**Kick-off: indoor flying toy, helicopter in a ball-shaped cage**

Our customer, a consumer toy brand, wants a remote-controlled helicopter that flies inside its own ball-shaped cage. Beginners fly into walls and furniture, so the toy must take knocks, drop to the floor and go again without repair. The brand sells it; we have it made under contract at 100,000 a year.

**In flight**
- It climbs, sinks and turns both ways on command, and hovers level without correction from the pilot.
- About 7 minutes (0.12 h) of hover per charge, from a 3.7 V rechargeable supply at about 6 W.
- Control reaches 8 m across a living room.
- Flying mass is at most 60 g. There is no payload.

**Size**
- At most 210 mm across and 170 mm high, to suit the shelf box.

**Knocks**
- It survives falls of 1 m onto a hard floor, and blade strikes against furniture.
- After landing on its side it rolls upright, ready to take off.

**Must work with**
- The brand's handset: infrared, 38 kHz carrier.
- The brand's charge lead: 5 V, on a round plug of 2.0 x 0.6 mm.

**Safety**
- EN 71 and EN 62115 apply. A held rotor must not overheat anything, and the power supply may be reached only with a tool.
- Use is dry and indoors.

**The maker**
The maker is a toy moulder. Broad walls much under 0.8 mm do not fill reliably in its tools. Final assembly is by hand with screwdrivers and small presses, so parts must go together without adjustment or skilled fitting.

Please come back with a layout, the drive worked out, and a plain list of what is met and what still needs testing.

**Design reasoning**

**1. What the brief asks of the lift**

My mass budget is 45 g. Walls thick enough to mould could bring it to about 51 g, and a cell with some reserve to 53 g, so I size the drive for 53 g, or 0.52 N. A fall of 1 m then brings 0.52 J. If the cage gives 10 mm, the mean force is 0.52 / 0.010 = 52 N. The 10 mm is an assumption, to be tested.

**2. Two rotors on one mast**

A single rotor needs a tail rotor. At the 210 mm limit the cage has about 100 mm of inner radius. A 30 mm tail rotor with 5 mm of air leaves 65 mm for a centred main rotor. Two rotors on one mast can use 84 mm. Ideal hover power goes with 1/diameter, so the tail layout needs 84 / 65 = 1.3 times as much.

I take two counter-rotating two-blade rotors, about 167 mm across and 29 mm apart, in a 190 mm cage. The level tips clear the ribs by about 7 mm. Changing both speeds together makes it climb or sink; a difference turns it.

**3. All the drive at the bottom**

One motor at each pole would avoid nested shafts. But lifting a 2.9 g motor by about 118 mm raises the centre of mass by 2.9 x 118 / 53 = 6.5 mm. I estimate that centre at only 20 mm under the equator, and those 20 mm roll the ball upright. So both motors stand in a low pod, and a shaft runs up through a tube:

- The stainless tube is 2.96 mm outside and 2.4 mm inside. It turns the lower rotor in two brass bushes in the frame.
- The stainless shaft is 1.96 mm. It turns the upper rotor in two brass guide bushes, one at each end of the tube.

**4. Torque at each rotor**

| | Needed | Available |
|---|---|---|
| Hover, 2,960 rpm | 4.5 mN m (estimate) | 0.7 x 8 x 0.9 = 5.0 mN m continuous |
| Full throttle, 3,300 rpm | 4.5 x (3,300 / 2,960)² = 5.6 mN m | the same, exceeded in short climbs |
| Stall | – | 1.8 x 8 x 0.9 = 13 mN m |

A 7 x 16 mm coreless motor gives 0.7 mN m at 1 A, so direct drive is short by a factor of six. One 8:1 spur stage closes the gap.

With 10 and 80 teeth of module 0.4, the centres would be 18 mm apart. With 7 and 56 they are 12.7 mm, which keeps the pod small. Seven teeth need a profile shift of about +0.59 to avoid undercut; the pinion gets +0.65 and the wheel -0.4. The price is a contact ratio of only 1.1.

**5. Staying level without a pilot**

Servos and a stabilising controller would add mass and parts. A weighted flybar does it passively. It teeters 20° each way on a pin through the rotor head, with a 0.67 g stainless weight at each end. One link carries its tilt to the upper blade holder, which rocks about the blade span and changes the blades' pitch. The bar stands 45° from the blades.

**6. Blades that give way**

A rigid blade would pass every strike to the mast. Each blade pivots on a 2.8 mm stud, 16.4 mm from the mast, and folds about 94° each way. Spin pulls it straight: 0.8 g x 49 mm x (346 rad/s)² is about 5 N. The blades are PP, 0.85 mm thick, thinning to rounded edges of about 0.4 mm. The holders are acetal.

**7. A path for landings that misses the gears**

- The cage is two PA6 halves with eight ribs, joined by eight screws at the equator. PA6 bends where a stiffer plastic would crack.
- It stands on the flat of its lower ribs, out to a radius of about 28 mm.
- Two wide ribs pass a flat landing to two legs of the gear guard, and these to the frame's feet. At 26 N a leg, the weakest section of about 5.6 mm² sees 4.6 MPa in direct compression. But this path is solid and gives far less than 10 mm. Stopped within 1 mm, the toy would bring up to 260 N a leg, or 260 / 5.6 = 46 MPa, about where ABS yields. So the base needs a soft pad under the flat of all eight ribs; its thickness has to be worked out and drop-tested.
- A pad under the mast backs the inner shaft and its gear together, so a blow cannot push one off the other.
- Four struts brace the top of the pod to the lower cage.

**8. Supply, board and leads**

- The cell is a 0.30 Ah lithium polymer pouch, 7.5 mm thick, with a protection board. Hover draws 1.7 A, or 6.3 W. A 6 mm cell of 0.24 Ah would make the toy 2 g lighter, but give 0.8 x 0.24 / 1.6 = 0.12 h with nothing left for the pad's mass.
- It lies on foam tape in its cover, with 1.3 mm to swell toward the motor sockets.
- The board stands on the other side of the mast. Its slide switch is rated at 0.3 A, so when on it only commands a transistor. Switched off, it connects the charger, which takes 5 V and charges at 0.21 A.
- A shunt under each motor drive shows a held rotor: 2.3 A against 1.1 A at full throttle. The controller is then to cut both motors within 0.5 s, but its firmware isn't part of the design yet.
- Motor and cell leads arch over the pod into keyed plugs, so polarity cannot be crossed. No wire crosses a moving joint.

**Making it, at 100,000 a year**

- **Injection moulding:** all plastic pieces that we make. Cage, struts, collar, head, flybar and link are PA6; frame, guard and covers ABS; gears and holders acetal; blades PP. This asks for draft, even walls and bores drafted ahead of their gripping length. The flybar's pin hole in the head is drilled afterwards.
- **Turning:** brass bushes and stainless flybar weights.
- **Drawn stock, ground centreless:** shaft and tube. The shaft also gets milled flats.
- **Circuit board:** 0.8 mm FR4, etched and soldered.
- **Bought:** motors, cell, board components, receiver, lamp, flybar pin, foam tape and 40 tapping screws.

**Order of assembly**

1. Press the bushes into the frame and the pinions onto the motors; push the motors into their latched sockets.
2. Screw on the board, plug in the motors and close the board cover. Fit the cell in its cover, screw that on and plug the cell in.
3. Screw on the collar with its struts.
4. Build the lower rotor on its tube, drop it through the bushes and press its gear on from below.
5. Pass the inner shaft with its gear up through the tube.
6. Build the upper holder, blades, flybar and link round the head, and screw the head to the shaft.
7. Fit the guard, lower cage, strut screws and upper cage.

For service, eight screws free the upper cage. The cell's plug pulls upward, and three screws release its cover.

**Check against the brief**

| Target | Verdict |
|---|---|
| 210 mm across, 170 mm high | Met across, at 190 mm. The height is 152 mm without the pad, which leaves 18 mm for it; to be checked once its thickness is worked out |
| 60 g | To be tested: 45 g budget, perhaps 53 g, which leaves 7 g for the pad, the pod's lid and any ballast; to be weighed |
| Climb, sink, turn | To be tested: estimated lift 0.63 N against 0.52 N before the pad |
| Level hover | Missed until the toy is balanced, and then to be tested: the cell draws the centre of mass about 1 mm off the mast, which makes the toy drift to that side. How to bring it back over the mast has to be worked out before release |
| 0.12 h of hover | To be tested: 0.8 x 0.30 / 1.7 = 0.14 h by calculation without the pad. 0.12 h allows 0.8 x 0.30 / 0.12 = 2.0 A, which is hover at about 59 g, so the pad, the lid and any ballast may weigh up to 6 g together |
| 3.7 V, about 6 W | To be tested with the pad: 6.3 W in hover by calculation without it. Another 6 g would bring it to 2.0 x 3.7 = 7.4 W, too far over, so these additions must be much lighter than the hover time allows; a climb takes 2.2 A, or 8.1 W |
| 8 m control | To be tested |
| 1 m falls and blade strikes | Falls missed until the base has its pad: a flat landing can bring the guard's legs to 46 MPa, about where ABS yields. Falls and blade strikes are then to be tested |
| Rolls upright from its side | To be tested with the pad in place, whose edge must not stop the roll; the mass lies to the base side of the ring |
| Charge lead | Met: 5 V charger, 2.0 x 0.6 mm socket |
| Handset | To be tested: the receiver takes 38 kHz, but the controller's firmware is still to be written |
| Held rotor must not overheat | Missed until the board has its trip, and then to be tested; the 0.5 s cut-out needs the same firmware |
| EN 71, EN 62115 | To be tested. Access to the power supply only with a tool is missed: screws hold the cell, but its leads and plug lie open on top of the pod, and the ribs, up to about 70 mm apart, let a child's hand in. The pod needs a screwed lid, whose mass comes out of the same 7 g as the pad's |
| 100,000 a year | Not shown: the processes suit it, but 40 x 100,000 = 4 million screws a year go in by hand, so mould cavities and assembly time have to be worked out |
| Broad walls not much under 0.8 mm | Met: the thinnest are the blades, at 0.85 mm |
| Hand assembly without adjustment | To be tested in a trial build |

**Trade-offs I accept**

- The gears lose continuous contact if their centres open by more than 0.22 mm, so the motor seats need close control.
- Fully inverted, the toy can rest on its flat crown.
- Fingers fit between the ribs. Protection rests on soft, folding blades and the stall cut-out, whose firmware is still to be written. Ribs 8 mm apart would keep a child's fingers out, but 52 more at 0.8 g each add 42 g, far past the 60 g limit. So the box and manual carry a warning to keep hands, hair and eyes away from the rotors, and blade strikes on a finger have to be tested before release.
- A held rotor puts 2.3 A through a 1.5 A motor plug until the cut-out acts. With both held, the 3 A cell plug carries up to 4.8 A. So the board must get a trip that cuts both motors from the shunt signals without the firmware; its threshold at part throttle has to be worked out.

The model that follows still lacks the pad, the trip, the pod's lid and its balance over the mast. It cannot be released without all four.

design.py (build123d, millimetres) builds the pieces and their assembly, and ends with product, the parts list, where each made piece names the folder of its shop programs. Its other words: bodies: what moves as one, the first standing still; joins: how the copies of a body hold; joints: a tree, each at 0 in the pose drawn; holds_by: the pair that keeps a setting, or hand, or load; flexible: thin and springy; stops: copies that meet at the end of a range; loops: pins that close a linkage; couples: gears, screws, belts and cables; cables: drawn only; order: each copy with the way it comes from, and how far; show: about six seconds of the product at work; yearly: how many are made in a year; spec: the ratings, loads, sizes and flows of such a product; drives: what moves each axis; balances: it walks, flies, swims or balances; tolerances: datums, sizes and fits that matter, by piece. Part 1 of 2:

FILE: design.py
"""A coaxial toy helicopter in a ball cage."""

import functools
from collections import namedtuple
from math import acos, asin, atan2, copysign, cos, degrees, hypot, radians, sin, sqrt, tan

from build123d import *


# ---- Heights over the floor
POD_Z = 13  # joint of gear guard and main frame, the origin of the pod's pieces
LOWER_ROTOR_Z = 59
EQUATOR_Z = 71
UPPER_ROTOR_Z = 88
FLYBAR_Z = 102

# ---- Thread-forming screws for plastics
SCREW_D, SCREW_PITCH, SCREW_HEAD_D, WASHER_HEAD_D = 1.4, 0.63, 2.7, 4
SHORT_SCREW, LONG_SCREW, FRAME_SCREW = 4, 5, 6  # each takes two diameters of thread or more
PILOT_D, CLEAR_D, COUNTERBORE_D, BOSS_D = 1.1, 1.6, 3.1, 3.2
PILOT_DEPTH = 3.9
SMALL_SCREW_D, SMALL_SCREW, SMALL_HEAD_D, SMALL_PILOT_D = 1, 3, 2, 0.8
DRAFT, BORE_DRAFT = 1, 0.6
LEAD_IN = 0.3
PRESS, GRIP_L = 0.07, 6  # interference of metal in a moulded seat, and the most of its length that is straight
SMALL_PRESS = 0.05  # of the guide bushes and the inner shaft, into whose knurls the acetal settles
CRUSH_RIBS, CRUSH_RIB_W, CRUSH, SEAT_CLEAR = 6, 0.2, 0.08, 0.1  # the frame bushes bear on ribs that yield, which spares the ABS wall
MOULDED_PLAY = 0.2
SEAT_BAND, MOTOR_BAND, PINION_BAND = (-0.05, 0.025), (-0.045, 0.04), (-0.04, 0.025)  # limits of the gripping bores
MOTOR_POSITION = 0.13  # zone of each motor seat's axis
TIP_BAND, RUN_OUT = (-0.11, 0.03), 0.08  # the main gears' tip diameter, and the zone of their seats within the teeth

# ---- Cage
CAGE_R, RING_W, RING_H, SEAM = 95, 2.2, 1.4, 0.2
RIBS, RIB_W, SPINE_W, RIB_DEPTH, RIB_EDGE, RIB_SLOPE = 8, 1.7, 3.1, 1.9, 0.55, 0.15
GROOVE_W, GROOVE_DEPTH, GROOVE_ENDS = 1.3, 0.55, (10, 19)  # along the inside of the two wide ribs, to these radii above and below
RIB_FLARE, RIB_PROUD = 1.5, 0.1
UPPER_DOME = (82.5, 2, 20, 79)  # inner line of a rib: radius, lean at the ring, knee radius, height
LOWER_DOME = (74, 4, 40, EQUATOR_Z - RIB_DEPTH)  # it lands on the flat of its ribs
LUG_R, LUG_D, LOWER_LUG_H = 92.6, 3.6, 3.6
TOP_HUB_D, TOP_STEPS, TOP_HOLE_D = 8, ((6.2, 0.8), (3.8, 2)), 1.6
FOOT_HUB_D, FOOT_SCREW_X, FOOT_SEAT = 10, 2.6, 1.4
FOOT_SPIGOT = 0.6  # the hub is flush with the ribs below, and centres the gear guard above
POST_R, POST_D, POST_Z, GUSSET_T = 63, 3.8, 21, 1.2
PAD_D, PAD_H, PAD_RADII = 2.2, 0.7, (42, 33)  # ejector pads on the square and on the diagonal ribs

# ---- Struts and their collar
STRUTS, STRUT_D, EYE_D, EYE_H = 4, 1.4, 4.6, 1.8
COLLAR_D, COLLAR_WALL, COLLAR_H, COLLAR_HUB_D, COLLAR_BORE = 18.6, 1.2, 3.5, 8, 5.4
COLLAR_BOSS_R, COLLAR_BOSS_D, COLLAR_SCREW_Y, COLLAR_PAD_H = 10.2, 3.4, 6, 3

# ---- Motors and gearing: module 0.4, 56 : 7
# The wheel's long tips keep the contact ratio at 1.1 with the centres from 0.07 closer to 0.17 further apart, and at 1 up to 0.22.
MODULE, PRESSURE_ANGLE, BACKLASH = 0.4, 20, 0.07
GEAR_TEETH, GEAR_SHIFT, GEAR_D, GEAR_ROOT_D, GEAR_W = 56, -0.4, 23.2, 21.1, 1.5
PINION_TEETH, PINION_SHIFT, PINION_D, PINION_ROOT_D, PINION_W, PINION_BORE = 7, 0.65, 3.96, 2, 3, 0.96
NECK_R, NECK_HALF, ROOT_HALF = 1.2, 16.8, 20.5  # half angles of a pinion's tooth where the wheel's tips swing past it
RATIO = GEAR_TEETH / PINION_TEETH
MOTOR_Y = MODULE * ((GEAR_TEETH + PINION_TEETH) / 2 + GEAR_SHIFT + PINION_SHIFT)
MOTOR_D, MOTOR_L, MOTOR_SHAFT_D, MOTOR_NOSE_D, MOTOR_LEAD_X = 7, 16, 1, 2.5, 1.4
FRONT_SHAFT, REAR_SHAFT = 5, 8
UPPER_GEAR_Z, LOWER_GEAR_Z = 10, 6.5
GEAR_RIM_D, GEAR_WEB, GEAR_HOLES, GEAR_HOLE_R, GEAR_HOLE_D = 18.4, 0.9, 6, 6, 3.6
UPPER_HUB_D, UPPER_HUB = 6.2, (-1.5, 3.2)
LOWER_HUB_D, LOWER_HUB = 4.8, (-0.7, 1.7)

TOOTH = 360 / GEAR_TEETH
LOWER_AZIMUTH, LOWER_FOLDS = -9 * TOOTH, (-76, 23)
UPPER_AZIMUTH, UPPER_FOLDS = -11 * TOOTH, (62, -76)

# ---- Mast
PLAY = 0.04  # in the bushes
SHAFT_BORE, TUBE_BORE = 2, 3
SHAFT_D, SHAFT_Z, SHAFT_L = SHAFT_BORE - PLAY, LOWER_GEAR_Z + LOWER_HUB[0], 93  # its end is flush with the gear's hub
SHAFT_FLAT, GEAR_FLAT_L, HEAD_FLAT_L = 0.6, LOWER_HUB[1] - LOWER_HUB[0], 6  # a flat runs out at each end, for the gear and for the head
CROSS_HOLE_D = 1.1  # takes the point of the head's screw
TUBE_D, TUBE_ID, TUBE_L = TUBE_BORE - PLAY, 2.4, 48
SHAFT_KNURL_L, TUBE_KNURL_L = 2.2, 2.8  # knurls under the gears and the lower holder
END_CHAMFER, TUBE_CHAMFER, BUSH_CHAMFER = 0.2, 0.15, 0.1
BUSH_D, BUSH_L, FLANGE_D, FLANGE_T = 4.2, 3, 5, 0.5
GUIDE_D, GUIDE_L, GUIDE_FLARE = 3.6, 1.6, 0.15  # knurled outside; its lead-ins leave a face for the tube's end to stop on

# ---- Main frame, heights from the pod's origin
COLUMN_D, COLUMN_FOOT, COLUMN_TOP, COLUMN_BORE, COLUMN_RIB = 6, 1, 29.5, 3.5, (7.4, 1)
BUSH_BOSS_D, BUSH_BOSS_L = 7, 3.2
WEB_T, POST_FOOT = 1.2, 19
SOCKET_D, SOCKET_FOOT, MOTOR_SEAT, SOCKET_TOP, SOCKET_HOLE = 8.8, 0.3, 1.2, 13.5, 4.4
SOCKET_SLOT_W, SOCKET_SLOT_Z, SOCKET_SLIT = 5.6, 9, 1.2  # slit, so that it springs round the motor
LATCH_T, LATCH_BARB, LATCH_GAP, LATCH_LEAD = 0.95, 0.3, 0.25, 1.2  # a finger over each motor's rim
GUARD_SCREW_X, GUARD_SCREW_Y, FOOT_L, FOOT_W, FOOT_H = 3.4, 16.3, 10, 4.4, 4.2
PEG_D, PEG_H, PEG_FOOT_H = 1.4, 1.6, 2  # the peg's side of a foot stays under the cell
FRONT_LOW, FRONT_HIGH, REAR = (-20, 3), (-20, 12.5), (20, 10.4)  # cross bosses for the covers (y, z)
SHORT_BOSS_X = 1.5  # clear of the charge plug's grip

# ---- Gear guard, heights from the pod's origin
GUARD_D, GUARD_ID, GUARD_RING_H, GUARD_LEAN = 33.8, 30.6, 2.5, 3.5
GUARD_BARS, BAR_W, BAR_T, GUARD_FLOOR = 8, 2.6, 1.2, -9
LEG_DEPTH = 2.4  # the bars fore and aft are legs, which carry a landing from the wide ribs to the frame's feet past the gears
PINION_ROOM = 0.4  # hollowed out of the legs
GUARD_FOOT = RIB_DEPTH - POD_Z
FLOOR_RING_D, FLOOR_RING_W, GUARD_HUB_D, GUARD_LUG_D = 20, 1.4, 9, 3.6
GUARD_HUB_TOP, THRUST_PAD_D, THRUST_PAD_H = -7.7, 3.2, 0.4

# ---- Covers
COVER_X, COVER_Y, COVER_FOOT, COVER_TOP, COVER_WALL, COVER_EDGE = 12.9, 18.5, 0.2, 21.8, 1.2, 0.4
COVER_MIDDLE, COVER_DRAFT = (COVER_FOOT + COVER_TOP) / 2, 0.7
BOARD_RIM_X, CELL_RIM_X = 7.6, 6.7
CELL_COVER_X = 14.9  # leaves the cell 1.3 to swell in
TAB_D, TAB_T = 4.2, 1.2
RIM_PIP = (1, 1.4, 0.3)  # where the board cover is gated, in the middle of its top rim
CELL_BOSS_X, CELL_BOSS_D, EAR_Y, EAR_TOP = 8.5, 5.4, 22.9, 19
SWITCH_WINDOW, LEAD_WINDOW = (5.4, 17.3), (3, 8)

# ---- Board: its x runs along the pod's y, its y along the pod's z
Connector = namedtuple("Connector", "pitch width height back front wall entry grip pin hole")
BOARD_X, BOARD_Z, BOARD_T, BOARD_L, BOARD_W = 7.1, 11, 0.8, 34, 18
TONGUE, TONGUE_SPAN = 1.2, (-5.2, 5.9)
BOARD_SCREWS, BOARD_HOLE_D = ((-5.6, -6), (5.6, -6)), 1.6
# Keyed sockets lie on the inner face, mouths up; their places are those of the pin rows, with plus toward the front
CELL_SOCKET_AT, FRONT_SOCKET_AT, REAR_SOCKET_AT = (-5.2, -0.8), (2.9, 4.3), (8.2, 4.3)
EH = Connector(pitch=2.5, width=7.5, height=4.2, back=1.5, front=6.7, wall=0.5, entry=4.4, grip=2.1, pin=0.6, hole=1)  # as JST S2B-EH and EHR-2
PICO = Connector(pitch=1.25, width=4.25, height=3.5, back=1.05, front=4.45, wall=0.4, entry=2.85, grip=1.1, pin=0.3, hole=0.5)  # as Molex 53048-0210 and 51021-0200
PLUG_PRESS, PIN_OUT = 0.02, 1
SWITCH_AT, SWITCH_SIZE, SWITCH_PITCH, SWITCH_PEG_X, SWITCH_PEG_D = (-16.4, 0.3), (9, 3.6, 3.5), 2.5, 3.4, 0.9  # as the JS102011SAQN
LEVER, LEVER_OUT, SWITCH_TRAVEL = 1.5, 2, 2
JACK_AT, JACK_SIZE, JACK_BORE, JACK_PIN = (-15.2, 0.3), (7, 3.6, 3.2), 2.2, 0.6  # for a DC plug 2.0 x 0.6
JACK_LEG, JACK_CONTACT, JACK_HOLE_D = (-1.8, 1.95), (4.05, 1.1), 0.7  # two shell legs by the mouth and two contacts go through the board
LAMP_AT, LAMP_PITCH, LAMP_LEG, LEG_T = (22.5, 2.8), 2.54, 8.2, 0.5  # its flange stands clear of the board cover's rear tab
RIBBON_AT, RIBBON_PITCH, RIBBON_BARE, RIBBON_BEND, RIBBON_DROP, RIBBON_FOLD, RIBBON_TURN = (17.4, -5.6), 1.27, 2.1, 2.6, 9, 1.5, 60
RIBBON_CORE, RIBBON_HOLE_D = 0.4, 0.7  # its tinned ends turn down into plated holes
RECEIVER_SIZE = (5.6, 5.6, 3.2)
CELL_T, CELL_W, CELL_L, CELL_HEAD = 7.5, 17, 27.5, 4.5  # size 751730, 32 long with its protection board
TAPE_L, TAPE_W, TAPE_T = 22, 12, 0.5
MOTOR_WIRE, CELL_WIRE = 0.6, 0.8

# ---- Blade holders, heights from the blade plane
PIVOT_X, CLAMP_X, ARM_W, BODY_W, BODY_X, SHOULDER_X = 16.4, 9.4, 5.8, 12, 6.5, 9.8
JAW, PLATE_T, STUD_D, STUD_UNDER, THROAT = 0.8, 1.2, 2.8, 1.3, 3.45
SLEEVE_D, SLEEVE_TIP_D, GUIDE_HUB_D, CAP_HOLE_D = 5, 4.7, 5.4, 2.3
SLEEVE_FOOT = POD_Z + COLUMN_TOP + FLANGE_T + 0.1 - LOWER_ROTOR_Z
GUIDE_SEAT = UPPER_GEAR_Z + TUBE_L - LOWER_ROTOR_Z
WINDOW_L, WINDOW_W = 10.8, 7

# ---- Blade
ROOT_R, ROOT_T, ROOT_L, ROOT_HOLE = 3.2, 2 * JAW - MOULDED_PLAY, 4, STUD_D + MOULDED_PLAY
BLADE_L, TIP_RAKE = 67.5, 2
LEADING = ((9, 7), (BLADE_L - TIP_RAKE, 4.5))  # shoulder and tip
TRAILING = ((22, -14), (BLADE_L, -8.5))  # widest point and tip
PITCHES, CAMBER, CONING, TWIST_IN = (16, 12), 0.07, 1.5, 12
BLADE_T, BLADE_EDGE, EDGE_BEVEL, TIP_BEVEL, EDGE_R, TIP_R = 0.85, 0.4, 1.5, 3, 0.15, 3  # it thins to rounded edges and tip

# ---- Rotor head, flybar and link; head heights from the trunnions
HEAD_D, HEAD_FOOT, HEAD_CROWN = 3.8, -6.5, 2.2
TRUNNION_D, TRUNNION_X, TRUNNION_SHOULDER_D, TRUNNION_PLAY = 1.4, 7, 2.6, MOULDED_PLAY
HEAD_SCREW_Z, HEAD_BOSS_X = 7.5, 4.8
PIN_D, PIN_L, PIN_PLAY, PIN_HOLE_D = 0.98, 10, MOULDED_PLAY, 1
PIN_KNURL_D, PIN_KNURL_L, PIN_RIDGES = 1.08, 3, 10
FLYBAR_LEAD, TEETER = 45, 20
YOKE_L, YOKE_W, YOKE_H, YOKE_WALL, YOKE_PAD = 7.6, 9.6, 3, 1.2, 2.2
BAR_D, BAR_ROOT_D, BAR_ROOT_X, CONE_X, CONE_D, WEIGHT_X = 1.7, 2.8, 13, 39.5, 4.2, 46.5
SPIGOT_D, SPIGOT_L = 2.5, 3.4
WEIGHT_D, WEIGHT_L, WEIGHT_BORE, WEIGHT_DEPTH, WEIGHT_SCREW, WEIGHT_HOLE = 4.4, 7, 2.65, 3.6, 1.7, 1.1
BALL_R, BALL_D, BALL_NECK_D, BALL_STEM_D, BALL_STEM = 9.5, 2, 1.1, 1.5, 7.7
LINK_L = FLYBAR_Z - UPPER_ROTOR_Z
LINK_EYE_D, LINK_T, LINK_SEAT_D = 3.6, 1.4, 2.15
LINK_MOUTH, LINK_RELIEF_D, LINK_RELIEF_W = 1.84, 2.2, 1.6  # two lips on each face of an eye

UP = (Align.CENTER, Align.CENTER, Align.MIN)
DOWN = (Align.CENTER, Align.CENTER, Align.MAX)
SLOPE, BORE_SLOPE = tan(radians(DRAFT)), tan(radians(BORE_DRAFT))


def polar(r, angle):
    return r * cos(radians(angle)), r * sin(radians(angle))


def turned(*points, axis=Axis.Z):
    """A solid of revolution from its half section in the XZ plane."""
    with BuildPart() as body:
        with BuildSketch(Plane.XZ):
            Polygon(*points, align=None)
        revolve(axis=axis)
    return body.part


def seat(d, z0, z1):
    """A bore from its mouth at z0 to z1, with a lead-in; a deep one is drafted ahead of the length that grips."""
    way, drafted = (1 if z1 > z0 else -1), abs(z1 - z0) - LEAD_IN - GRIP_L
    r = d / 2 + max(drafted, 0) * BORE_SLOPE
    knee = [(d / 2, z1 - way * GRIP_L)] if drafted > 0 else []
    return turned((0, z0), (r + LEAD_IN / 2, z0), (r, z0 + way * LEAD_IN), *knee, (d / 2, z1), (0, z1))


# ---------------------------------------------------------------- cage, drawn dome up on its joint face
def dome_centre(dome):
    radius, lean = dome[:2]
    x, z = polar(radius, lean)
    return CAGE_R - RING_W - RIB_PROUD - x, RING_H - z


def dome_height(dome, r):
    x, z = dome_centre(dome)
    return z + sqrt(dome[0] ** 2 - (r - x) ** 2)


def dome_line(dome, out=0, start=None, end=0):
    """The inner line of a rib, or one that lies `out` beyond it, from height `start` to radius `end`."""
    radius, lean, knee, height = dome
    x, z = dome_centre(dome)
    first = lean if start is None else degrees(asin((start - z) / (radius + out)))
    last = degrees(asin((height - knee - z) / (radius - knee)))
    knee_x = x + polar(radius - knee, last)[0]
    with BuildLine(Plane.XZ) as line:
        CenterArc((x, z), radius + out, first, last - first)
        CenterArc((knee_x, height - knee), knee + out, last, 90 - last)
        Line((knee_x, height + out), (end, height + out))
    return line.wire()


def dome_room(dome, out, angle=360):
    """The room inside the ribs, reaching `out` into them; a sector of it starts between two ribs."""
    line = dome_line(dome, out, start=RING_H / 2)
    foot, pole = line @ 0, line @ 1
    with BuildPart() as room:
        with BuildSketch(Plane.XZ):
            with BuildLine():
                add(Plane.XZ.to_local_coords(line))
                Polyline((0, pole.Z), (0, -1), (foot.X, -1), (foot.X, foot.Z))
            make_face()
        revolve(axis=Axis.Z, revolution_arc=angle)
    return room.part.rotate(Axis.Z, 180 / RIBS)


def across(path):
    """The plane at the start of a rib: x across the rib, y outward."""
    return Plane(path @ 0, x_dir=(0, -1, 0), z_dir=path % 0)


def rib(dome, width, end):
    """A rib along +x, flared where it meets the ring."""
    path, half = dome_line(dome, start=-0.5, end=end), width / 2
    with BuildPart() as bar:
        with BuildSketch(across(path)) as section:
            with BuildLine():
                for side in (1, -1):
                    ThreePointArc((side * half, 0), (side * (half - 0.4 * RIB_SLOPE), RIB_DEPTH / 2), (side * (half - RIB_SLOPE), RIB_DEPTH))
                Line((-half, 0), (half, 0))
                Line((RIB_SLOPE - half, RIB_DEPTH), (half - RIB_SLOPE, RIB_DEPTH))
            make_face()
            fillet(section.vertices().group_by(Axis.Y)[-1], RIB_EDGE)
        sweep(path=path)
        with BuildSketch(Plane.YZ.offset(CAGE_R - RING_W + 0.3)):
            reach = half - 2 * RIB_SLOPE + RIB_FLARE
            with Locations((0, RING_H / 3)):
                Rectangle(2 * reach, RIB_FLARE + RING_H / 2, align=(Align.CENTER, Align.MIN))
            with Locations((reach, RING_H + RIB_FLARE - 0.1), (-reach, RING_H + RIB_FLARE - 0.1)):
                Circle(RIB_FLARE, mode=Mode.SUBTRACT)
        extrude(amount=RING_W - 1.1)
        split(bisect_by=Plane.XY)
    return bar.part


def groove(dome, end):
    path = dome_line(dome, GROOVE_DEPTH - GROOVE_W / 2, start=-1, end=end)
    with BuildPart() as channel:
        with BuildSketch(across(path)):
            with Locations(Rot(0, 0, -90)):
                Circle(GROOVE_W / 2)
        sweep(path=path)
    return channel.part


def rib_angles():
    return [k * 360 / RIBS for k in range(RIBS)]


def lug_places():
    return [polar(LUG_R, angle + 180 / RIBS) for angle in rib_angles()]


def cage_half(dome, hub_d, hub_top, lug_h, hole_d, groove_end):
    inner, end = CAGE_R - RING_W, hub_d / 2 - 0.7
    narrow, wide, channel = rib(dome, RIB_W, end), rib(dome, SPINE_W, end), groove(dome, groove_end)
    with BuildPart() as half:
        with BuildSketch(Plane.XZ) as ring:
            Polygon((inner, 0), (CAGE_R - SEAM, 0), (CAGE_R, SEAM), (CAGE_R, RING_H), (inner, RING_H), align=None)
            fillet(ring.vertices().group_by(Axis.Y)[-1].sort_by(Axis.X)[-1], RIB_EDGE)
        revolve(axis=Axis.Z)
        add([(wide if angle % 180 == 90 else narrow).rotate(Axis.Z, angle) for angle in rib_angles()])
        add(turned((0, dome[3]), (hub_d / 2, dome[3]), (hub_d / 2, hub_top - 0.3), (hub_d / 2 - 0.3, hub_top), (0, hub_top)), rotation=(0, 0, 180 / RIBS))
        add([channel.rotate(Axis.Z, 90), channel.rotate(Axis.Z, -90)], mode=Mode.SUBTRACT)
        with Locations(*lug_places()):
            Cylinder(LUG_D / 2, lug_h, align=UP)
            Cylinder(hole_d / 2, lug_h, align=UP, mode=Mode.SUBTRACT)
    return half.part


UPPER_LUG_H = RING_H + 0.1
TOP_HUB_Z = UPPER_DOME[3] + RIB_DEPTH + 0.35


@functools.cache
def make_upper_cage():
    height = UPPER_DOME[3]
    with BuildPart() as cage:
        add(cage_half(UPPER_DOME, TOP_HUB_D, TOP_HUB_Z, UPPER_LUG_H, CLEAR_D, GROOVE_ENDS[0]))
        for d, drop in TOP_STEPS:  # stepped boss under the pole
            with Locations((0, 0, height)):
                Cylinder(d / 2, drop, align=DOWN)
        with Locations((0, 0, height + 0.5)):
            Cylinder(TOP_HOLE_D / 2, 3, align=DOWN, mode=Mode.SUBTRACT)
    return cage.part


@functools.cache
def make_lower_cage():
    top, spigot = EQUATOR_Z - POST_Z, LOWER_DOME[3] - FOOT_SPIGOT
    sunk = dome_room(LOWER_DOME, RIB_DEPTH / 3)
    with BuildPart() as post:
        with Locations((POST_R, 0, top)):
            Cone(POST_D / 2, POST_D / 2 + 10 * SLOPE, 10, align=UP)
        with BuildSketch(Plane.YZ.offset(POST_R)):
            with Locations((0, top + 0.4)):
                Trapezoid(GUSSET_T, 8, 90 + DRAFT / 2, align=(Align.CENTER, Align.MIN))
        extrude(amount=10)
        add(sunk, mode=Mode.INTERSECT)
        with Locations((POST_R, 0, top)):
            Cylinder(PILOT_D / 2, PILOT_DEPTH, align=UP, mode=Mode.SUBTRACT)
    pads = []
    for r in PAD_RADII:
        with BuildPart() as pad:
            with Locations((r, 0, dome_height(LOWER_DOME, r) - PAD_H)):
                Cylinder(PAD_D / 2, 3, align=UP)
            add(sunk, mode=Mode.INTERSECT)
        pads.append(pad.part)
    with BuildPart() as cage:
        add(cage_half(LOWER_DOME, FOOT_HUB_D, EQUATOR_Z, LOWER_LUG_H, PILOT_D, GROOVE_ENDS[1]))
        add(turned((0, spigot), (FOOT_HUB_D / 2 - LEAD_IN, spigot), (FOOT_HUB_D / 2, spigot + LEAD_IN), (FOOT_HUB_D / 2, LOWER_DOME[3]), (0, LOWER_DOME[3])), rotation=(0, 0, 180 / RIBS))
        add([post.part.rotate(Axis.Z, angle) for angle in strut_angles()])
        add([pads[k % 2].rotate(Axis.Z, angle) for k, angle in enumerate(rib_angles())])
        with Locations((FOOT_SCREW_X, 0, EQUATOR_Z), (-FOOT_SCREW_X, 0, EQUATOR_Z)):
            CounterBoreHole(CLEAR_D / 2, COUNTERBORE_D / 2, FOOT_SEAT, 4)
    return cage.part


# ---------------------------------------------------------------- struts
COLLAR_Z = POD_Z + COLUMN_TOP
STRUT_RUN, STRUT_FALL = POST_R - COLLAR_BOSS_R, COLLAR_Z - EYE_H - POST_Z


def strut_angles():
    return [(k + 0.5) * 360 / STRUTS for k in range(STRUTS)]


def strut_ends():
    """Where the rod leaves each eye (x, z)."""
    return (EYE_D / 2 - 0.6, 0), (STRUT_RUN - EYE_D / 2 + 0.6, -STRUT_FALL)


@functools.cache
def make_strut():
    (x0, z0), (x1, z1) = strut_ends()
    with BuildPart() as strut:
        with BuildSketch(Plane((x0, 0, z0), x_dir=(z0 - z1, 0, x1 - x0), z_dir=(x1 - x0, 0, z1 - z0))):
            Circle(STRUT_D / 2)
        extrude(amount=hypot(x1 - x0, z1 - z0))
        with Locations((0, 0, 0), (STRUT_RUN, 0, -STRUT_FALL)):
            Cylinder(EYE_D / 2, EYE_H)
            Cylinder(CLEAR_D / 2, EYE_H, mode=Mode.SUBTRACT)
    return strut.part


@functools.cache
def make_strut_collar():
    screws = [(0, COLLAR_SCREW_Y), (0, -COLLAR_SCREW_Y)]
    bosses = [polar(COLLAR_BOSS_R, angle) for angle in strut_angles()]
    with BuildPart() as collar:
        with BuildSketch():
            Circle(COLLAR_D / 2)
            Circle(COLLAR_D / 2 - COLLAR_WALL, mode=Mode.SUBTRACT)
            Circle(COLLAR_HUB_D / 2)
            with Locations(*bosses):
                Circle(COLLAR_BOSS_D / 2)
        extrude(amount=COLLAR_H)
        with BuildSketch():  # spokes; the wide pair seats the screws
            Rectangle(COLLAR_BOSS_D, COLLAR_D - COLLAR_WALL)
            Rectangle(COLLAR_D - COLLAR_WALL, COLLAR_WALL)
        extrude(amount=COLLAR_PAD_H)
        Hole(COLLAR_BORE / 2)
        with Locations(*screws):
            Hole(CLEAR_D / 2)
        with Locations(*bosses):
            Hole(PILOT_D / 2)
    return collar.part


# ---------------------------------------------------------------- pod
GUARD_SCREWS = [(GUARD_SCREW_X, GUARD_SCREW_Y), (-GUARD_SCREW_X, -GUARD_SCREW_Y)]
GUARD_PEGS = [(-x, y) for x, y in GUARD_SCREWS]
BOARD_BOSSES = [(y, BOARD_Z + z) for y, z in BOARD_SCREWS]
COLUMN_WAIST = (COLUMN_FOOT + COLUMN_TOP) / 2
LATCH_Y, LATCH_Z = MOTOR_Y - MOTOR_D / 2, MOTOR_SEAT + MOTOR_L + LATCH_GAP


def column_bore(mouth):
    """Ribbed bush seat and tapered bore from one end of the column to its waist."""
    way = 1 if mouth < COLUMN_WAIST else -1
    start, floor = mouth + 2 * way * LEAD_IN, mouth + way * (BUSH_L + 0.2)
    wide = COLUMN_BORE / 2 + abs(COLUMN_WAIST - floor) * BORE_SLOPE
    with BuildPart() as room:
        add(seat(BUSH_D + SEAT_CLEAR, mouth, floor))
        with BuildSketch(Plane.XY.offset(start)):
            with PolarLocations(BUSH_D / 2, CRUSH_RIBS, 180 / CRUSH_RIBS):
                Rectangle(4 * SEAT_CLEAR, CRUSH_RIB_W)
        extrude(amount=floor - start, mode=Mode.SUBTRACT)
        add(seat(BUSH_D - CRUSH, start, floor) & seat(BUSH_D + SEAT_CLEAR, mouth, floor))
        add(turned((0, floor), (wide, floor), (COLUMN_BORE / 2, COLUMN_WAIST), (0, COLUMN_WAIST)))
    return room.part


@functools.cache
def make_main_frame():
    motors = [(0, -MOTOR_Y), (0, MOTOR_Y)]
    posts = [(0, -COLLAR_SCREW_Y), (0, COLLAR_SCREW_Y)]
    cross = [(at, -CELL_BOSS_X) for at in (FRONT_LOW, FRONT_HIGH, REAR)] + [(FRONT_LOW, BOARD_RIM_X), (REAR, BOARD_RIM_X)] + [(at, BOARD_X) for at in BOARD_BOSSES]
    with BuildPart() as frame:
        for places, height in ((GUARD_SCREWS, FOOT_H), (GUARD_PEGS, PEG_FOOT_H)):  # feet for the gear guard
            for x, y in places:
                with BuildSketch(Plane.YZ):
                    with Locations((y + copysign(0.4, y), 0)):
                        Rectangle(FOOT_W, 2 * height)
                extrude(amount=copysign(FOOT_L / 2, x), taper=DRAFT)
        split(bisect_by=Plane.XY)
        with BuildSketch(Plane.YZ):  # web
            low, deck, high = COLUMN_FOOT + 0.5, FRONT_HIGH[1], COLUMN_TOP - 1
            Polygon((FRONT_LOW[0], FRONT_LOW[1]), (-GUARD_SCREW_Y, low), (GUARD_SCREW_Y + 2, low), REAR, (GUARD_SCREW_Y, deck), (COLLAR_SCREW_Y, deck),
                    (COLLAR_SCREW_Y, high), (-COLLAR_SCREW_Y, high), (-COLLAR_SCREW_Y, deck), FRONT_HIGH, align=None)
        extrude(amount=WEB_T / 2, both=True)
        with Locations((0, 0, COLUMN_FOOT)):
            Cylinder(COLUMN_D / 2, COLUMN_TOP - COLUMN_FOOT, align=UP)
            Box(*COLUMN_RIB, COLUMN_TOP - COLUMN_FOOT, align=UP)
        with Locations((0, 0, COLUMN_FOOT), (0, 0, COLUMN_TOP - BUSH_BOSS_L)):
            Cylinder(BUSH_BOSS_D / 2, BUSH_BOSS_L, align=UP)
        with Locations(*[(x, y, POST_FOOT) for x, y in posts]):
            Cylinder(BOSS_D / 2, COLUMN_TOP - POST_FOOT, align=UP)
        with Locations(*[(x, y, SOCKET_FOOT) for x, y in motors]):
            Cylinder(SOCKET_D / 2, SOCKET_TOP - SOCKET_FOOT, align=UP)
        for (y, z), x in cross + [(FRONT_HIGH, SHORT_BOSS_X)]:
            with Locations(Plane((0, y, z), x_dir=(0, 0, 1), z_dir=(x, 0, 0))):
                Cone(BOSS_D / 2 + 0.1, BOSS_D / 2 + 0.1 - abs(x) * SLOPE, abs(x), align=UP)
        for (y, z), x in cross:
            with Locations(Plane((x, y, z), z_dir=(x, 0, 0))):
                Cylinder(PILOT_D / 2, PILOT_DEPTH, align=DOWN, mode=Mode.SUBTRACT)
        add([column_bore(COLUMN_FOOT), column_bore(COLUMN_TOP)], mode=Mode.SUBTRACT)
        with Locations(*motors):
            add(seat(MOTOR_D - PRESS, SOCKET_TOP, MOTOR_SEAT), mode=Mode.SUBTRACT)
            Cylinder(SOCKET_HOLE / 2, MOTOR_SEAT, align=UP, mode=Mode.SUBTRACT)
            Box(SOCKET_D, SOCKET_SLIT, SOCKET_TOP, align=(Align.MIN, Align.CENTER, Align.MIN), mode=Mode.SUBTRACT)
        with Locations(*[(0, y, SOCKET_SLOT_Z) for _, y in motors]):  # room for the charge socket, alike at both ends
            Box(SOCKET_D, SOCKET_SLOT_W, SOCKET_TOP, align=(Align.MIN, Align.CENTER, Align.MIN), mode=Mode.SUBTRACT)
        with Locations(*[(0, side * (LATCH_Y + MOTOR_D / 4), SOCKET_FOOT) for side in (1, -1)]):  # grooves, through which the mould reaches under the barbs
            Box(WEB_T, MOTOR_D / 2, SOCKET_TOP, align=UP, mode=Mode.SUBTRACT)
        with BuildSketch(Plane.YZ):  # motor latches
            tip, back, top = LATCH_Y + LATCH_BARB, LATCH_Y - LATCH_T, LATCH_Z + LATCH_LEAD
            Polygon((LATCH_Y, SOCKET_SLOT_Z), (LATCH_Y, LATCH_Z), (tip, LATCH_Z), (tip, LATCH_Z + LATCH_BARB), (LATCH_Y - 0.2, top), (back, top), (back, SOCKET_SLOT_Z), align=None)
            mirror(about=Plane.YZ)
        extrude(amount=WEB_T / 2, both=True)
        with Locations(*[(x, y, COLUMN_TOP) for x, y in posts]):
            Cylinder(PILOT_D / 2, PILOT_DEPTH, align=DOWN, mode=Mode.SUBTRACT)
        with Locations(*GUARD_SCREWS):
            Cylinder(PILOT_D / 2, FOOT_H, align=UP, mode=Mode.SUBTRACT)
        with Locations(*GUARD_PEGS):
            Cylinder((PEG_D + MOULDED_PLAY) / 2, PEG_FOOT_H, align=UP, mode=Mode.SUBTRACT)
    return frame.part


def guard_room():
    lean = tan(radians(GUARD_LEAN))
    with BuildPart() as room:
        add(turned((0, 0), (GUARD_ID / 2, 0), (GUARD_ID / 2 + GUARD_FLOOR * lean, GUARD_FLOOR), (0, GUARD_FLOOR)))
        with Locations((0, MOTOR_Y), (0, -MOTOR_Y)):
            Cylinder(PINION_D / 2 + PINION_ROOM, REAR_SHAFT - MOTOR_SEAT + PINION_ROOM, align=DOWN)
    return room.part


def guard_bar(outline, draft):
    """A bar along +x that turns inward as a spoke, from its outline down to the foot (x, z)."""
    hub, foot = GUARD_HUB_D / 2 - 1, BAR_W / 2 + GUARD_FOOT * tan(radians(draft))
    with BuildPart() as bar:
        with BuildSketch(Plane.XZ):
            Polygon((hub, 0), *outline, (hub, GUARD_FOOT), align=None)
        extrude(amount=BAR_W, both=True)
        with BuildSketch(Plane.YZ):
            Polygon((-BAR_W / 2, 0), (-foot, GUARD_FOOT), (foot, GUARD_FOOT), (BAR_W / 2, 0), align=None)
        extrude(amount=GUARD_D, both=True, mode=Mode.INTERSECT)
    return bar.part


@functools.cache
def make_gear_guard():
    outer, back, lean = GUARD_ID / 2 + BAR_T, GUARD_ID / 2 + LEG_DEPTH, tan(radians(GUARD_LEAN))
    knee, heel = outer + GUARD_FLOOR * lean, back + GUARD_FOOT * lean
    bar = guard_bar([(outer, 0), (knee, GUARD_FLOOR - BAR_T / 2), (knee - BAR_T / 2, GUARD_FLOOR - BAR_T), (FLOOR_RING_D / 2 + 1, GUARD_FOOT)], 2 * DRAFT)
    leg = guard_bar([(back, 0), (heel, GUARD_FOOT + LEAD_IN), (heel - LEAD_IN, GUARD_FOOT)], BORE_DRAFT)
    with BuildPart() as guard:
        add([(leg if angle % 180 == 90 else bar).rotate(Axis.Z, angle) for angle in range(0, 360, 360 // GUARD_BARS)])
        with BuildSketch():
            Circle(GUARD_D / 2)
            with Locations((0, GUARD_SCREW_Y), (0, -GUARD_SCREW_Y)):
                SlotCenterToCenter(2 * GUARD_SCREW_X, GUARD_LUG_D)
        extrude(amount=-GUARD_RING_H)
        add(guard_room(), mode=Mode.SUBTRACT)
        with BuildSketch(Plane.XY.offset(GUARD_FOOT)):
            Circle(FLOOR_RING_D / 2)
            Circle(FLOOR_RING_D / 2 - FLOOR_RING_W, mode=Mode.SUBTRACT)
        extrude(amount=GUARD_FLOOR - GUARD_FOOT)
        with Locations((0, 0, GUARD_FOOT)):
            Cylinder(GUARD_HUB_D / 2, GUARD_HUB_TOP - GUARD_FOOT, align=UP)
            Cylinder((FOOT_HUB_D + MOULDED_PLAY) / 2, FOOT_SPIGOT, align=UP, mode=Mode.SUBTRACT)
        with Locations((0, 0, GUARD_HUB_TOP)):  # it backs the inner shaft and its gear alike, so that no blow can part them
            Cylinder(THRUST_PAD_D / 2, THRUST_PAD_H, align=UP)
        with Locations(*GUARD_PEGS):
            add(turned((0, 0), (PEG_D / 2, 0), (PEG_D / 2, PEG_H - LEAD_IN), (PEG_D / 2 - 0.2, PEG_H), (0, PEG_H)))
        with Locations(*GUARD_SCREWS):
            Cylinder(CLEAR_D / 2, GUARD_RING_H, align=DOWN, mode=Mode.SUBTRACT)
        with Locations((FOOT_SCREW_X, 0), (-FOOT_SCREW_X, 0)):
            Hole(PILOT_D / 2)
    return guard.part


def cover_box(x0, x1, wall=0):
    """A cover's outline, less a wall, drafted from x0 toward x1."""
    with BuildPart() as box:
        with BuildSketch(Plane.YZ.offset(x0)):
            with Locations((0, COVER_MIDDLE)):
                RectangleRounded(2 * (COVER_Y - wall), COVER_TOP - COVER_FOOT - 2 * wall, 0.3 if wall else 0.8)
        extrude(amount=x1 - x0, taper=COVER_DRAFT)
    return box.part


def cover_windows():
    """Openings in the board cover's ends: switch and charge socket in front, receiver lead behind."""
    with BuildPart() as windows:
        for y, (z0, z1) in ((-COVER_Y, SWITCH_WINDOW), (COVER_Y, LEAD_WINDOW)):
            with BuildSketch(Plane.YZ.offset(BOARD_RIM_X)):
                with Locations((y, (z0 + z1) / 2)):
                    Rectangle(4, z1 - z0)
            extrude(amount=COVER_X - COVER_WALL - BOARD_RIM_X, taper=3 * DRAFT)
    return windows.part


@functools.cache
def make_board_cover():
    with BuildPart() as cover:
        add(cover_box(BOARD_RIM_X, COVER_X))
        fillet(cover.faces().sort_by(Axis.X)[-1].edges(), COVER_EDGE)
        with BuildSketch(Plane.YZ.offset(BOARD_RIM_X)):  # screw tabs
            for y, z in (FRONT_LOW, REAR):
                with Locations((y - (1.5 if y > 0 else -1.5), z)):
                    SlotCenterToCenter(3, TAB_D)
                with Locations((y, z)):
                    Circle(CLEAR_D / 2, mode=Mode.SUBTRACT)
        extrude(amount=TAB_T)
        with Locations((BOARD_RIM_X, 0, COVER_TOP)):
            Box(*RIM_PIP[:2], 2 * RIM_PIP[2], align=(Align.MIN, Align.CENTER, Align.CENTER))
        add(cover_box(BOARD_RIM_X, COVER_X - COVER_WALL, COVER_WALL), mode=Mode.SUBTRACT)
        add(cover_windows(), mode=Mode.SUBTRACT)
    return cover.part


@functools.cache
def make_cell_cover():
    bosses, edge, height = (FRONT_LOW, FRONT_HIGH, REAR), COVER_Y - 1, CELL_COVER_X - CELL_BOSS_X
    with BuildPart() as cover:
        add(cover_box(-CELL_COVER_X, -CELL_RIM_X))
        with BuildSketch(Plane.YZ.offset(-CELL_COVER_X)):  # ears that brace the bosses
            Polygon((-edge, EAR_TOP), (-EAR_Y, FRONT_HIGH[1] + 1.5), (-EAR_Y, FRONT_LOW[1] - 1), (-EAR_Y + 1.5, COVER_FOOT), (-edge, COVER_FOOT), align=None)
            Polygon((edge, EAR_TOP), (edge, 2 * REAR[1] - EAR_TOP), (EAR_Y, REAR[1] - 2), (EAR_Y, REAR[1] + 2), align=None)
        extrude(amount=COVER_WALL, dir=(1, 0, 0))
        with Locations(*[Plane.YZ.offset(-CELL_COVER_X).shift_origin((-CELL_COVER_X, y, z)) for y, z in bosses]):
            Cone(CELL_BOSS_D / 2, CELL_BOSS_D / 2 - height * SLOPE, height, align=UP)
            Cylinder(COUNTERBORE_D / 2, height - TAB_T, align=UP, mode=Mode.SUBTRACT)
            Cylinder(CLEAR_D / 2, height, align=UP, mode=Mode.SUBTRACT)
        add(cover_box(-CELL_RIM_X, COVER_WALL - CELL_COVER_X, COVER_WALL + 0.05), mode=Mode.SUBTRACT)
    return cover.part


# ---------------------------------------------------------------- drive
def gear_outline(teeth, shift, tip_d, root_d, backlash=0):
    """Involute teeth with a tooth on +x; under the base circle they are necked."""
    pitch = MODULE * teeth / 2
    base, root, tip = pitch * cos(radians(PRESSURE_ANGLE)), root_d / 2, tip_d / 2
    thick = MODULE * (radians(90) + 2 * shift * tan(radians(PRESSURE_ANGLE))) - backlash
    involute = lambda r: tan(acos(base / r)) - acos(base / r)
    half = lambda r: degrees(thick / (2 * pitch) + involute(pitch) - involute(r)) if r > base else ROOT_HALF
    foot = max(root, base + 0.01)
    radii = [foot + (tip - foot) * f for f in (0, 0.2, 0.55, 1)]
    with BuildSketch() as wheel:
        with BuildLine():
            for k in range(teeth):
                at = k * 360 / teeth
                for side in (-1, 1):
                    Spline(*[polar(r, at + side * half(r)) for r in radii])
                    if foot > root:
                        ThreePointArc(polar(root, at + side * half(root)), polar(NECK_R, at + side * NECK_HALF), polar(foot, at + side * half(foot)))
                CenterArc((0, 0), tip, at - half(tip), 2 * half(tip))
                CenterArc((0, 0), root, at + half(root), 360 / teeth - 2 * half(root))
        make_face()
    return wheel.sketch


@functools.cache
def main_gear():
    outline, recess = gear_outline(GEAR_TEETH, GEAR_SHIFT, GEAR_D, GEAR_ROOT_D, BACKLASH), (GEAR_W - GEAR_WEB) / 2
    with BuildPart() as gear:
        extrude(outline.rotate(Axis.Z, TOOTH / 2), amount=GEAR_W, dir=(0, 0, 1))
        with Locations((0, 0, 0), (0, 0, GEAR_W)):
            Cylinder(GEAR_RIM_D / 2, 2 * recess, mode=Mode.SUBTRACT)
        with PolarLocations(GEAR_HOLE_R, GEAR_HOLES):
            Hole(GEAR_HOLE_D / 2)
    return gear.part


@functools.cache
def make_tube_gear():
    low, high = UPPER_HUB
    with BuildPart() as gear:
        add(main_gear())
        with Locations((0, 0, low)):
            Cylinder(UPPER_HUB_D / 2, high - low, align=UP)
        add([seat(TUBE_D - PRESS, high, 0), seat(GUIDE_D - SMALL_PRESS, low, 0)], mode=Mode.SUBTRACT)
    return gear.part


@functools.cache
def make_shaft_gear():
    low, high = LOWER_HUB
    with BuildPart() as gear:
        add(main_gear())
        with Locations((0, 0, low)):
            Cylinder(LOWER_HUB_D / 2, high - low, align=UP)
        add(seat(SHAFT_D - SMALL_PRESS, high, low), mode=Mode.SUBTRACT)
        with BuildSketch(Plane.XZ):  # the flat presses as much as the round, so the gear stays centred
            flat = SHAFT_FLAT - SMALL_PRESS / 2
            Polygon((flat, low), (SHAFT_D, low), (SHAFT_D, high), (flat + LEAD_IN / 2, high), (flat, high - LEAD_IN), align=None)
        extrude(amount=SHAFT_D / 2, both=True)
    return gear.part


@functools.cache
def make_pinion():
    """Pressed on until it is flush with the shaft's end; the gears slide into mesh over its chamfered end."""
    outline, r = gear_outline(PINION_TEETH, PINION_SHIFT, PINION_D, PINION_ROOT_D), PINION_D / 2
    with BuildPart() as pinion:
        extrude(outline, amount=PINION_W, dir=(0, 0, 1))
        add(turned((r - 2 * LEAD_IN, 0), (r + LEAD_IN, 0), (r + LEAD_IN, 1.5 * LEAD_IN)), mode=Mode.SUBTRACT)
        add(seat(PINION_BORE, PINION_W, 0), mode=Mode.SUBTRACT)
    return pinion.part


CROSS_HOLE_Z = UPPER_ROTOR_Z + HEAD_SCREW_Z - SHAFT_Z


@functools.cache
def make_inner_shaft():
    with BuildPart() as shaft:
        Cylinder(SHAFT_D / 2, SHAFT_L, align=UP)
        chamfer(shaft.edges().filter_by(GeomType.CIRCLE), LEAD_IN)
        with Locations((SHAFT_FLAT, 0, SHAFT_L)):
            Box(SHAFT_D, SHAFT_D, HEAD_FLAT_L, align=(Align.MIN, Align.CENTER, Align.MAX), mode=Mode.SUBTRACT)
        with Locations((SHAFT_FLAT, 0, 0)):
            Box(SHAFT_D, SHAFT_D, GEAR_FLAT_L, align=(Align.MIN, Align.CENTER, Align.MIN), mode=Mode.SUBTRACT)
        with Locations((0, 0, CROSS_HOLE_Z)):
            Cylinder(CROSS_HOLE_D / 2, 2 * SHAFT_D, rotation=(0, 90, 0), mode=Mode.SUBTRACT)
    return shaft.part


@functools.cache
def make_outer_tube():
    with BuildPart() as tube:
        Cylinder(TUBE_D / 2, TUBE_L, align=UP)
        chamfer(tube.edges().filter_by(GeomType.CIRCLE), TUBE_CHAMFER)
        Hole(TUBE_ID / 2)
    return tube.part


def bush_bore(d, z0, z1, flare):
    """Reamed, with a lead-in at each end."""
    return turned((0, z0), (d / 2 + flare, z0), (d / 2, z0 + LEAD_IN), (d / 2, z1 - LEAD_IN), (d / 2 + flare, z1), (0, z1))


@functools.cache
def make_frame_bush():
    with BuildPart() as bush:
        Cylinder(BUSH_D / 2, BUSH_L, align=UP)
        chamfer(bush.edges().sort_by(Axis.Z)[-1], BUSH_CHAMFER)
        Cylinder(FLANGE_D / 2, FLANGE_T, align=DOWN)
        add(bush_bore(TUBE_BORE, -FLANGE_T, BUSH_L, LEAD_IN), mode=Mode.SUBTRACT)
    return bush.part


@functools.cache
def make_guide_bush():
    with BuildPart() as bush:
        Cylinder(GUIDE_D / 2, GUIDE_L, align=UP)
        chamfer(bush.edges().filter_by(GeomType.CIRCLE), BUSH_CHAMFER)
        add(bush_bore(SHAFT_BORE, 0, GUIDE_L, GUIDE_FLARE), mode=Mode.SUBTRACT)
    return bush.part


# ---------------------------------------------------------------- rotors
PIVOTS = [(PIVOT_X, 0), (-PIVOT_X, 0)]
CLAMPS = [(CLAMP_X, 0), (-CLAMP_X, 0)]
CAP_TOP = JAW + PLATE_T


def holder_outline():
    with BuildSketch() as outline:
        quarter = [(SHOULDER_X, ARM_W / 2), (BODY_X, BODY_W / 2)]
        half = quarter + [(-x, y) for x, y in reversed(quarter)]
        Polygon(*half, *[(-x, -y) for x, y in half], align=None)
        SlotCenterToCenter(2 * PIVOT_X, ARM_W)
        fillet(outline.vertices().filter_by(lambda v: abs(v.X) < SHOULDER_X + 1), 1.5)
    return outline.sketch


def holder_base():
    """The plate under the blades, with a stud for each pivot and each clamp screw."""
    outline = holder_outline()
    with BuildPart() as base:
        with BuildSketch(Plane.XY.offset(-CAP_TOP)):
            add(outline)
        extrude(amount=PLATE_T)
        chamfer(base.faces().sort_by(Axis.Z)[0].edges(), 0.25)
        with Locations(*[(x, y, JAW) for x, y in PIVOTS + CLAMPS]):
            Cylinder(STUD_D / 2, JAW + CAP_TOP + STUD_UNDER, align=DOWN)
        with Locations(*PIVOTS, *CLAMPS):
            Hole(PILOT_D / 2)
    return base.part


def holder_cap():
    """The plate over the blades; the corners of its two throats stop them when they fold."""
    outline = holder_outline()
    with BuildPart() as cap:
        with BuildSketch(Plane.XY.offset(-JAW)):
            add(outline)
        extrude(amount=JAW + CAP_TOP)
        fillet(cap.faces().sort_by(Axis.Z)[-1].edges(), 0.4)
        with Locations(*PIVOTS):
            Box(2 * THROAT, BODY_W, 2 * JAW, mode=Mode.SUBTRACT)
        with Locations(*CLAMPS):
            Cylinder((STUD_D + MOULDED_PLAY) / 2, 2 * JAW, mode=Mode.SUBTRACT)
        with Locations(*PIVOTS, *CLAMPS):
            Hole(CLEAR_D / 2)
    return cap.part


@functools.cache
def make_lower_holder():
    with BuildPart() as holder:
        add(holder_base())
        add(turned((0, SLEEVE_FOOT), (SLEEVE_TIP_D / 2, SLEEVE_FOOT), (SLEEVE_D / 2, -CAP_TOP), (0, -CAP_TOP)))
        with Locations((0, 0, -JAW)):
            Cylinder(GUIDE_HUB_D / 2, GUIDE_SEAT + GUIDE_L + JAW, align=UP)
        add([seat(TUBE_D - PRESS, SLEEVE_FOOT, GUIDE_SEAT), seat(GUIDE_D - SMALL_PRESS, GUIDE_SEAT + GUIDE_L, GUIDE_SEAT)], mode=Mode.SUBTRACT)
    return holder.part


@functools.cache
def make_lower_holder_cap():
    with BuildPart() as cap:
        add(holder_cap())
        with BuildSketch():  # cored out from below
            RectangleRounded(2 * BODY_X, BODY_W - 2 * PLATE_T, 1.5)
        extrude(amount=JAW, both=True, mode=Mode.SUBTRACT)
        Hole(CAP_HOLE_D / 2)
    return cap.part


def holder_window():
    with BuildPart() as window:
        with BuildSketch():
            RectangleRounded(WINDOW_L, WINDOW_W, 1)
        extrude(amount=2 * CAP_TOP, both=True)
    return window.part


def ball_stud(start):
    """A ball on its stem along +x."""
    with BuildPart() as stud:
        add(turned((start, 0), (start, BALL_STEM_D / 2), (BALL_STEM, BALL_STEM_D / 2), (BALL_STEM + 0.4, BALL_NECK_D / 2), (BALL_R, BALL_NECK_D / 2), (BALL_R, 0), axis=Axis.X))
        with Locations((BALL_R, 0, 0)):
            Sphere(BALL_D / 2, rotation=(0, -90, 0))
    return stud.part


@functools.cache
def make_upper_holder():
    with BuildPart() as holder:
        add(holder_base())
        add(holder_window(), mode=Mode.SUBTRACT)
    return holder.part


@functools.cache
def make_upper_holder_cap():
    stud = ball_stud(BODY_W / 2 - 1)
    with BuildPart() as cap:
        add(holder_cap())
        with PolarLocations(0, 2, 90):
            add(stud)
        add(holder_window(), mode=Mode.SUBTRACT)
        with BuildSketch(Plane.YZ):  # bearings of the trunnions, closed by the holder
            with Locations((0, -JAW)):
                SlotCenterToCenter(2 * JAW, TRUNNION_D + TRUNNION_PLAY, rotation=90)
        extrude(amount=TRUNNION_X + 0.2, both=True, mode=Mode.SUBTRACT)
    return cap.part


def between(ends, x):
    (x0, y0), (x1, y1) = ends
    return y0 + (y1 - y0) * (x - x0) / (x1 - x0)


def blade_station(x):
    """Middle and half width of the chord at x, and how far the flat root has turned into the cambered blade."""
    lead, trail = between(LEADING, x), between(TRAILING, x)
    f = min(max((x - ROOT_L) / TWIST_IN, 0), 1)
    return (lead + trail) / 2, (lead - trail) / 2, f * f * (3 - 2 * f)


def camber_height(x, y):
    middle, half, blend = blade_station(x)
    pitch = between(((TRAILING[0][0], PITCHES[0]), (BLADE_L, PITCHES[1])), x)
    return blend * (tan(radians(CONING)) * x + tan(radians(pitch)) * y - 2 * CAMBER / half * ((y - middle) ** 2 - middle**2))


def blade_thickness(x, y):
    middle, half, blend = blade_station(x)
    tip = BLADE_L - TIP_RAKE * (y - middle + half) / (2 * half)
    bevel = min(max(1 - (half - abs(y - middle)) / EDGE_BEVEL, 1 - (tip - x) / TIP_BEVEL, 0), 1.2)
    return blend * (BLADE_T - (BLADE_T - BLADE_EDGE) * bevel**2) + (1 - blend) * (ROOT_T - 0.1)


def blade_section(x):
    """The aerofoil at x, a little wider than the blade's outline."""
    middle, half, _ = blade_station(x)
    shares = (-1.02, -0.9, -0.75, -0.45, 0, 0.45, 0.75, 0.9, 1.02)
    chord = [middle + u * half for u in shares]
    skins = [Edge.make_spline([(x, y, camber_height(x, y) + side * blade_thickness(x, y) / 2) for y in chord], parameters=list(shares)) for side in (1, -1)]
    upper, lower = skins
    return Face(Wire([upper, Edge.make_line(upper @ 1, lower @ 1), lower, Edge.make_line(lower @ 0, upper @ 0)]))


BLADE_STATIONS = range(2, round(BLADE_L) + 1, 2)

@functools.cache
def make_lower_blade():
    """Turns anticlockwise: it points along +x and leads toward +y."""
    sections = [blade_section(x) for x in BLADE_STATIONS]
    with BuildPart() as blade:
        loft(sections)
        with Locations((ROOT_L, 0, 0)):
            Box(ROOT_L + 2 * ROOT_R, 3 * ROOT_R, ROOT_T, align=(Align.MAX, Align.CENTER, Align.CENTER))
        with BuildSketch() as plan:
            with BuildLine():
                Polyline((0, -ROOT_R), (ROOT_L + 0.5, -ROOT_R), *TRAILING, *reversed(LEADING), (ROOT_L + 0.5, ROOT_R), (0, ROOT_R))
                CenterArc((0, 0), ROOT_R, 90, 180)
            make_face()
            fillet(plan.vertices().filter_by(lambda v: v.X > BLADE_L - 2 * TIP_RAKE or abs(v.X - LEADING[0][0]) < 1), TIP_R)
            fillet(plan.vertices().sort_by(Axis.Y)[0], TIP_R / 2)
            Circle(ROOT_HOLE / 2, mode=Mode.SUBTRACT)
        extrude(amount=10, both=True, mode=Mode.INTERSECT)
        skins = blade.faces().sort_by(SortBy.AREA)[-2:]
        fillet([edge for skin in skins for edge in skin.outer_wire().edges() if edge.bounding_box().min.X > ROOT_L + 0.4], EDGE_R)
    return blade.part


@functools.cache
def make_upper_blade():
    with BuildPart() as blade:
        add(mirror(make_lower_blade(), Plane.XZ, mode=Mode.PRIVATE))
    return blade.part


HEAD_BORE_TOP = SHAFT_Z + SHAFT_L - UPPER_ROTOR_Z


PIN_PLANE = Plane((0, 0, LINK_L), z_dir=(*polar(1, 90 - FLYBAR_LEAD), 0))


def head_bore():
    """Round where it enters, with a flat that keys it to the shaft's end."""
    flat, foot = SHAFT_FLAT + PLAY / 2, HEAD_BORE_TOP - HEAD_FLAT_L + LEAD_IN
    with BuildPart() as room:
        add(seat(SHAFT_BORE, HEAD_FOOT, HEAD_BORE_TOP))
        with BuildSketch(Plane.XZ):
            Polygon((flat, HEAD_BORE_TOP), (flat, foot + 2 * LEAD_IN), (flat + 2 * LEAD_IN, foot), (flat + 2 * LEAD_IN, HEAD_BORE_TOP), align=None)
        extrude(amount=SHAFT_BORE, both=True, mode=Mode.SUBTRACT)
    return room.part


@functools.cache
def head_moulding():
    shoulder = (WINDOW_L - TRUNNION_PLAY) / 2
    with BuildPart() as head:
        with Locations((0, 0, HEAD_FOOT)):
            Cylinder(HEAD_D / 2, LINK_L + HEAD_CROWN - HEAD_FOOT, rotation=(0, 0, 90), align=UP)
        fillet(head.edges().sort_by(Axis.Z)[-1], 1.2)
        Cylinder(TRUNNION_SHOULDER_D / 2, 2 * shoulder, rotation=(0, 90, 0))
        Cylinder(TRUNNION_D / 2, 2 * TRUNNION_X, rotation=(0, 90, 0))
        with Locations(Plane.YZ.shift_origin((0, 0, HEAD_SCREW_Z))):
            Cylinder(BOSS_D / 2, HEAD_BOSS_X, align=UP)
            Cylinder(PILOT_D / 2, HEAD_BOSS_X, align=UP, mode=Mode.SUBTRACT)
        add(head_bore(), mode=Mode.SUBTRACT)
    return head.part


@functools.cache
def make_rotor_head():
    with BuildPart() as head:
        add(head_moulding())
        with Locations(PIN_PLANE):
            Cylinder(PIN_HOLE_D / 2, 2 * HEAD_D, mode=Mode.SUBTRACT)
    return head.part


@functools.cache
def make_flybar():
    window = 2 * (HEAD_D / 2 + YOKE_H / 2 * sin(radians(TEETER))) / cos(radians(TEETER)) + 0.02  # its ends are the teeter stops
    arm = turned((YOKE_L / 2 - 0.5, 0), (YOKE_L / 2 - 0.5, BAR_ROOT_D / 2), (YOKE_L, BAR_ROOT_D / 2), (BAR_ROOT_X, BAR_D / 2), (CONE_X, BAR_D / 2), (WEIGHT_X - 1, CONE_D / 2),
                 (WEIGHT_X, CONE_D / 2), (WEIGHT_X, SPIGOT_D / 2), (WEIGHT_X + SPIGOT_L - LEAD_IN, SPIGOT_D / 2), (WEIGHT_X + SPIGOT_L, SPIGOT_D / 2 - LEAD_IN), (WEIGHT_X + SPIGOT_L, 0), axis=Axis.X)
    stud = ball_stud(YOKE_W / 2)
    with BuildPart() as bar:
        with BuildSketch():
            RectangleRounded(YOKE_L, YOKE_W, 0.5)
        extrude(amount=YOKE_H / 2, both=True)
        with PolarLocations(0, 2):
            add(arm)
        with PolarLocations(0, 2, 90 + FLYBAR_LEAD):
            add(stud)
        with BuildSketch():
            Rectangle(window, YOKE_W - 2 * YOKE_WALL)
            Rectangle(YOKE_PAD, YOKE_W, mode=Mode.SUBTRACT)  # pads that centre it on the head
            Rectangle(window, HEAD_D + 0.3)
        extrude(amount=YOKE_H, both=True, mode=Mode.SUBTRACT)
        Cylinder((PIN_D + PIN_PLAY) / 2, YOKE_W, rotation=(90, 0, 0), mode=Mode.SUBTRACT)
        with PolarLocations(WEIGHT_X + WEIGHT_SCREW, 2):
            Hole(SMALL_PILOT_D / 2)
    return bar.part


DRILL_POINT = WEIGHT_BORE / 2 / tan(radians(59))


@functools.cache
def make_flybar_weight():
    with BuildPart() as weight:
        Cylinder(WEIGHT_D / 2, WEIGHT_L, align=UP)
        chamfer(weight.edges().filter_by(GeomType.CIRCLE), END_CHAMFER)
        add(turned((0, 0), (WEIGHT_BORE / 2, 0), (WEIGHT_BORE / 2, WEIGHT_DEPTH), (0, WEIGHT_DEPTH + DRILL_POINT)), mode=Mode.SUBTRACT)
        with Locations(Plane.YZ.shift_origin((0, 0, WEIGHT_SCREW))):
            Cylinder(WEIGHT_HOLE / 2, WEIGHT_D, align=UP, mode=Mode.SUBTRACT)
    return weight.part


@functools.cache
def make_link():
    """The lips of one face lie across those of the other: an eye goes oval over its ball, and has no undercut."""
    eyes = [(0, 0), (LINK_L, 0)]
    with BuildSketch() as relief:
        Circle(LINK_RELIEF_D / 2)
        Rectangle(LINK_EYE_D, LINK_RELIEF_W, mode=Mode.INTERSECT)
    with BuildPart() as socket:
        Sphere(LINK_SEAT_D / 2)
        Cylinder(LINK_MOUTH / 2, 2 * LINK_T)
        extrude(relief.sketch, amount=-LINK_T)
        extrude(relief.sketch.rotate(Axis.Z, 90), amount=LINK_T)
    with BuildPart() as link:
        with Locations(*eyes):
            Cylinder(LINK_EYE_D / 2, LINK_T)
        fillet(link.edges().filter_by(GeomType.CIRCLE), 0.2)
        with BuildSketch(Plane.YZ):
            Ellipse(LINK_T * 0.6, LINK_T * 0.45)
        extrude(amount=LINK_L)
        with Locations(*eyes):
            add(socket.part, mode=Mode.SUBTRACT)
    return link.part


# ---------------------------------------------------------------- electrics
SOCKETS = [(EH, CELL_SOCKET_AT), (PICO, FRONT_SOCKET_AT), (PICO, REAR_SOCKET_AT)]


def poles(kind, at=(0, 0)):
    """The plus and the minus pin of a socket."""
    return [(at[0] + side * kind.pitch / 2, at[1]) for side in (-1, 1)]


def jack_pins(pair, at=(0, 0)):
    return [(at[0] + pair[0], at[1] + side * pair[1]) for side in (-1, 1)]
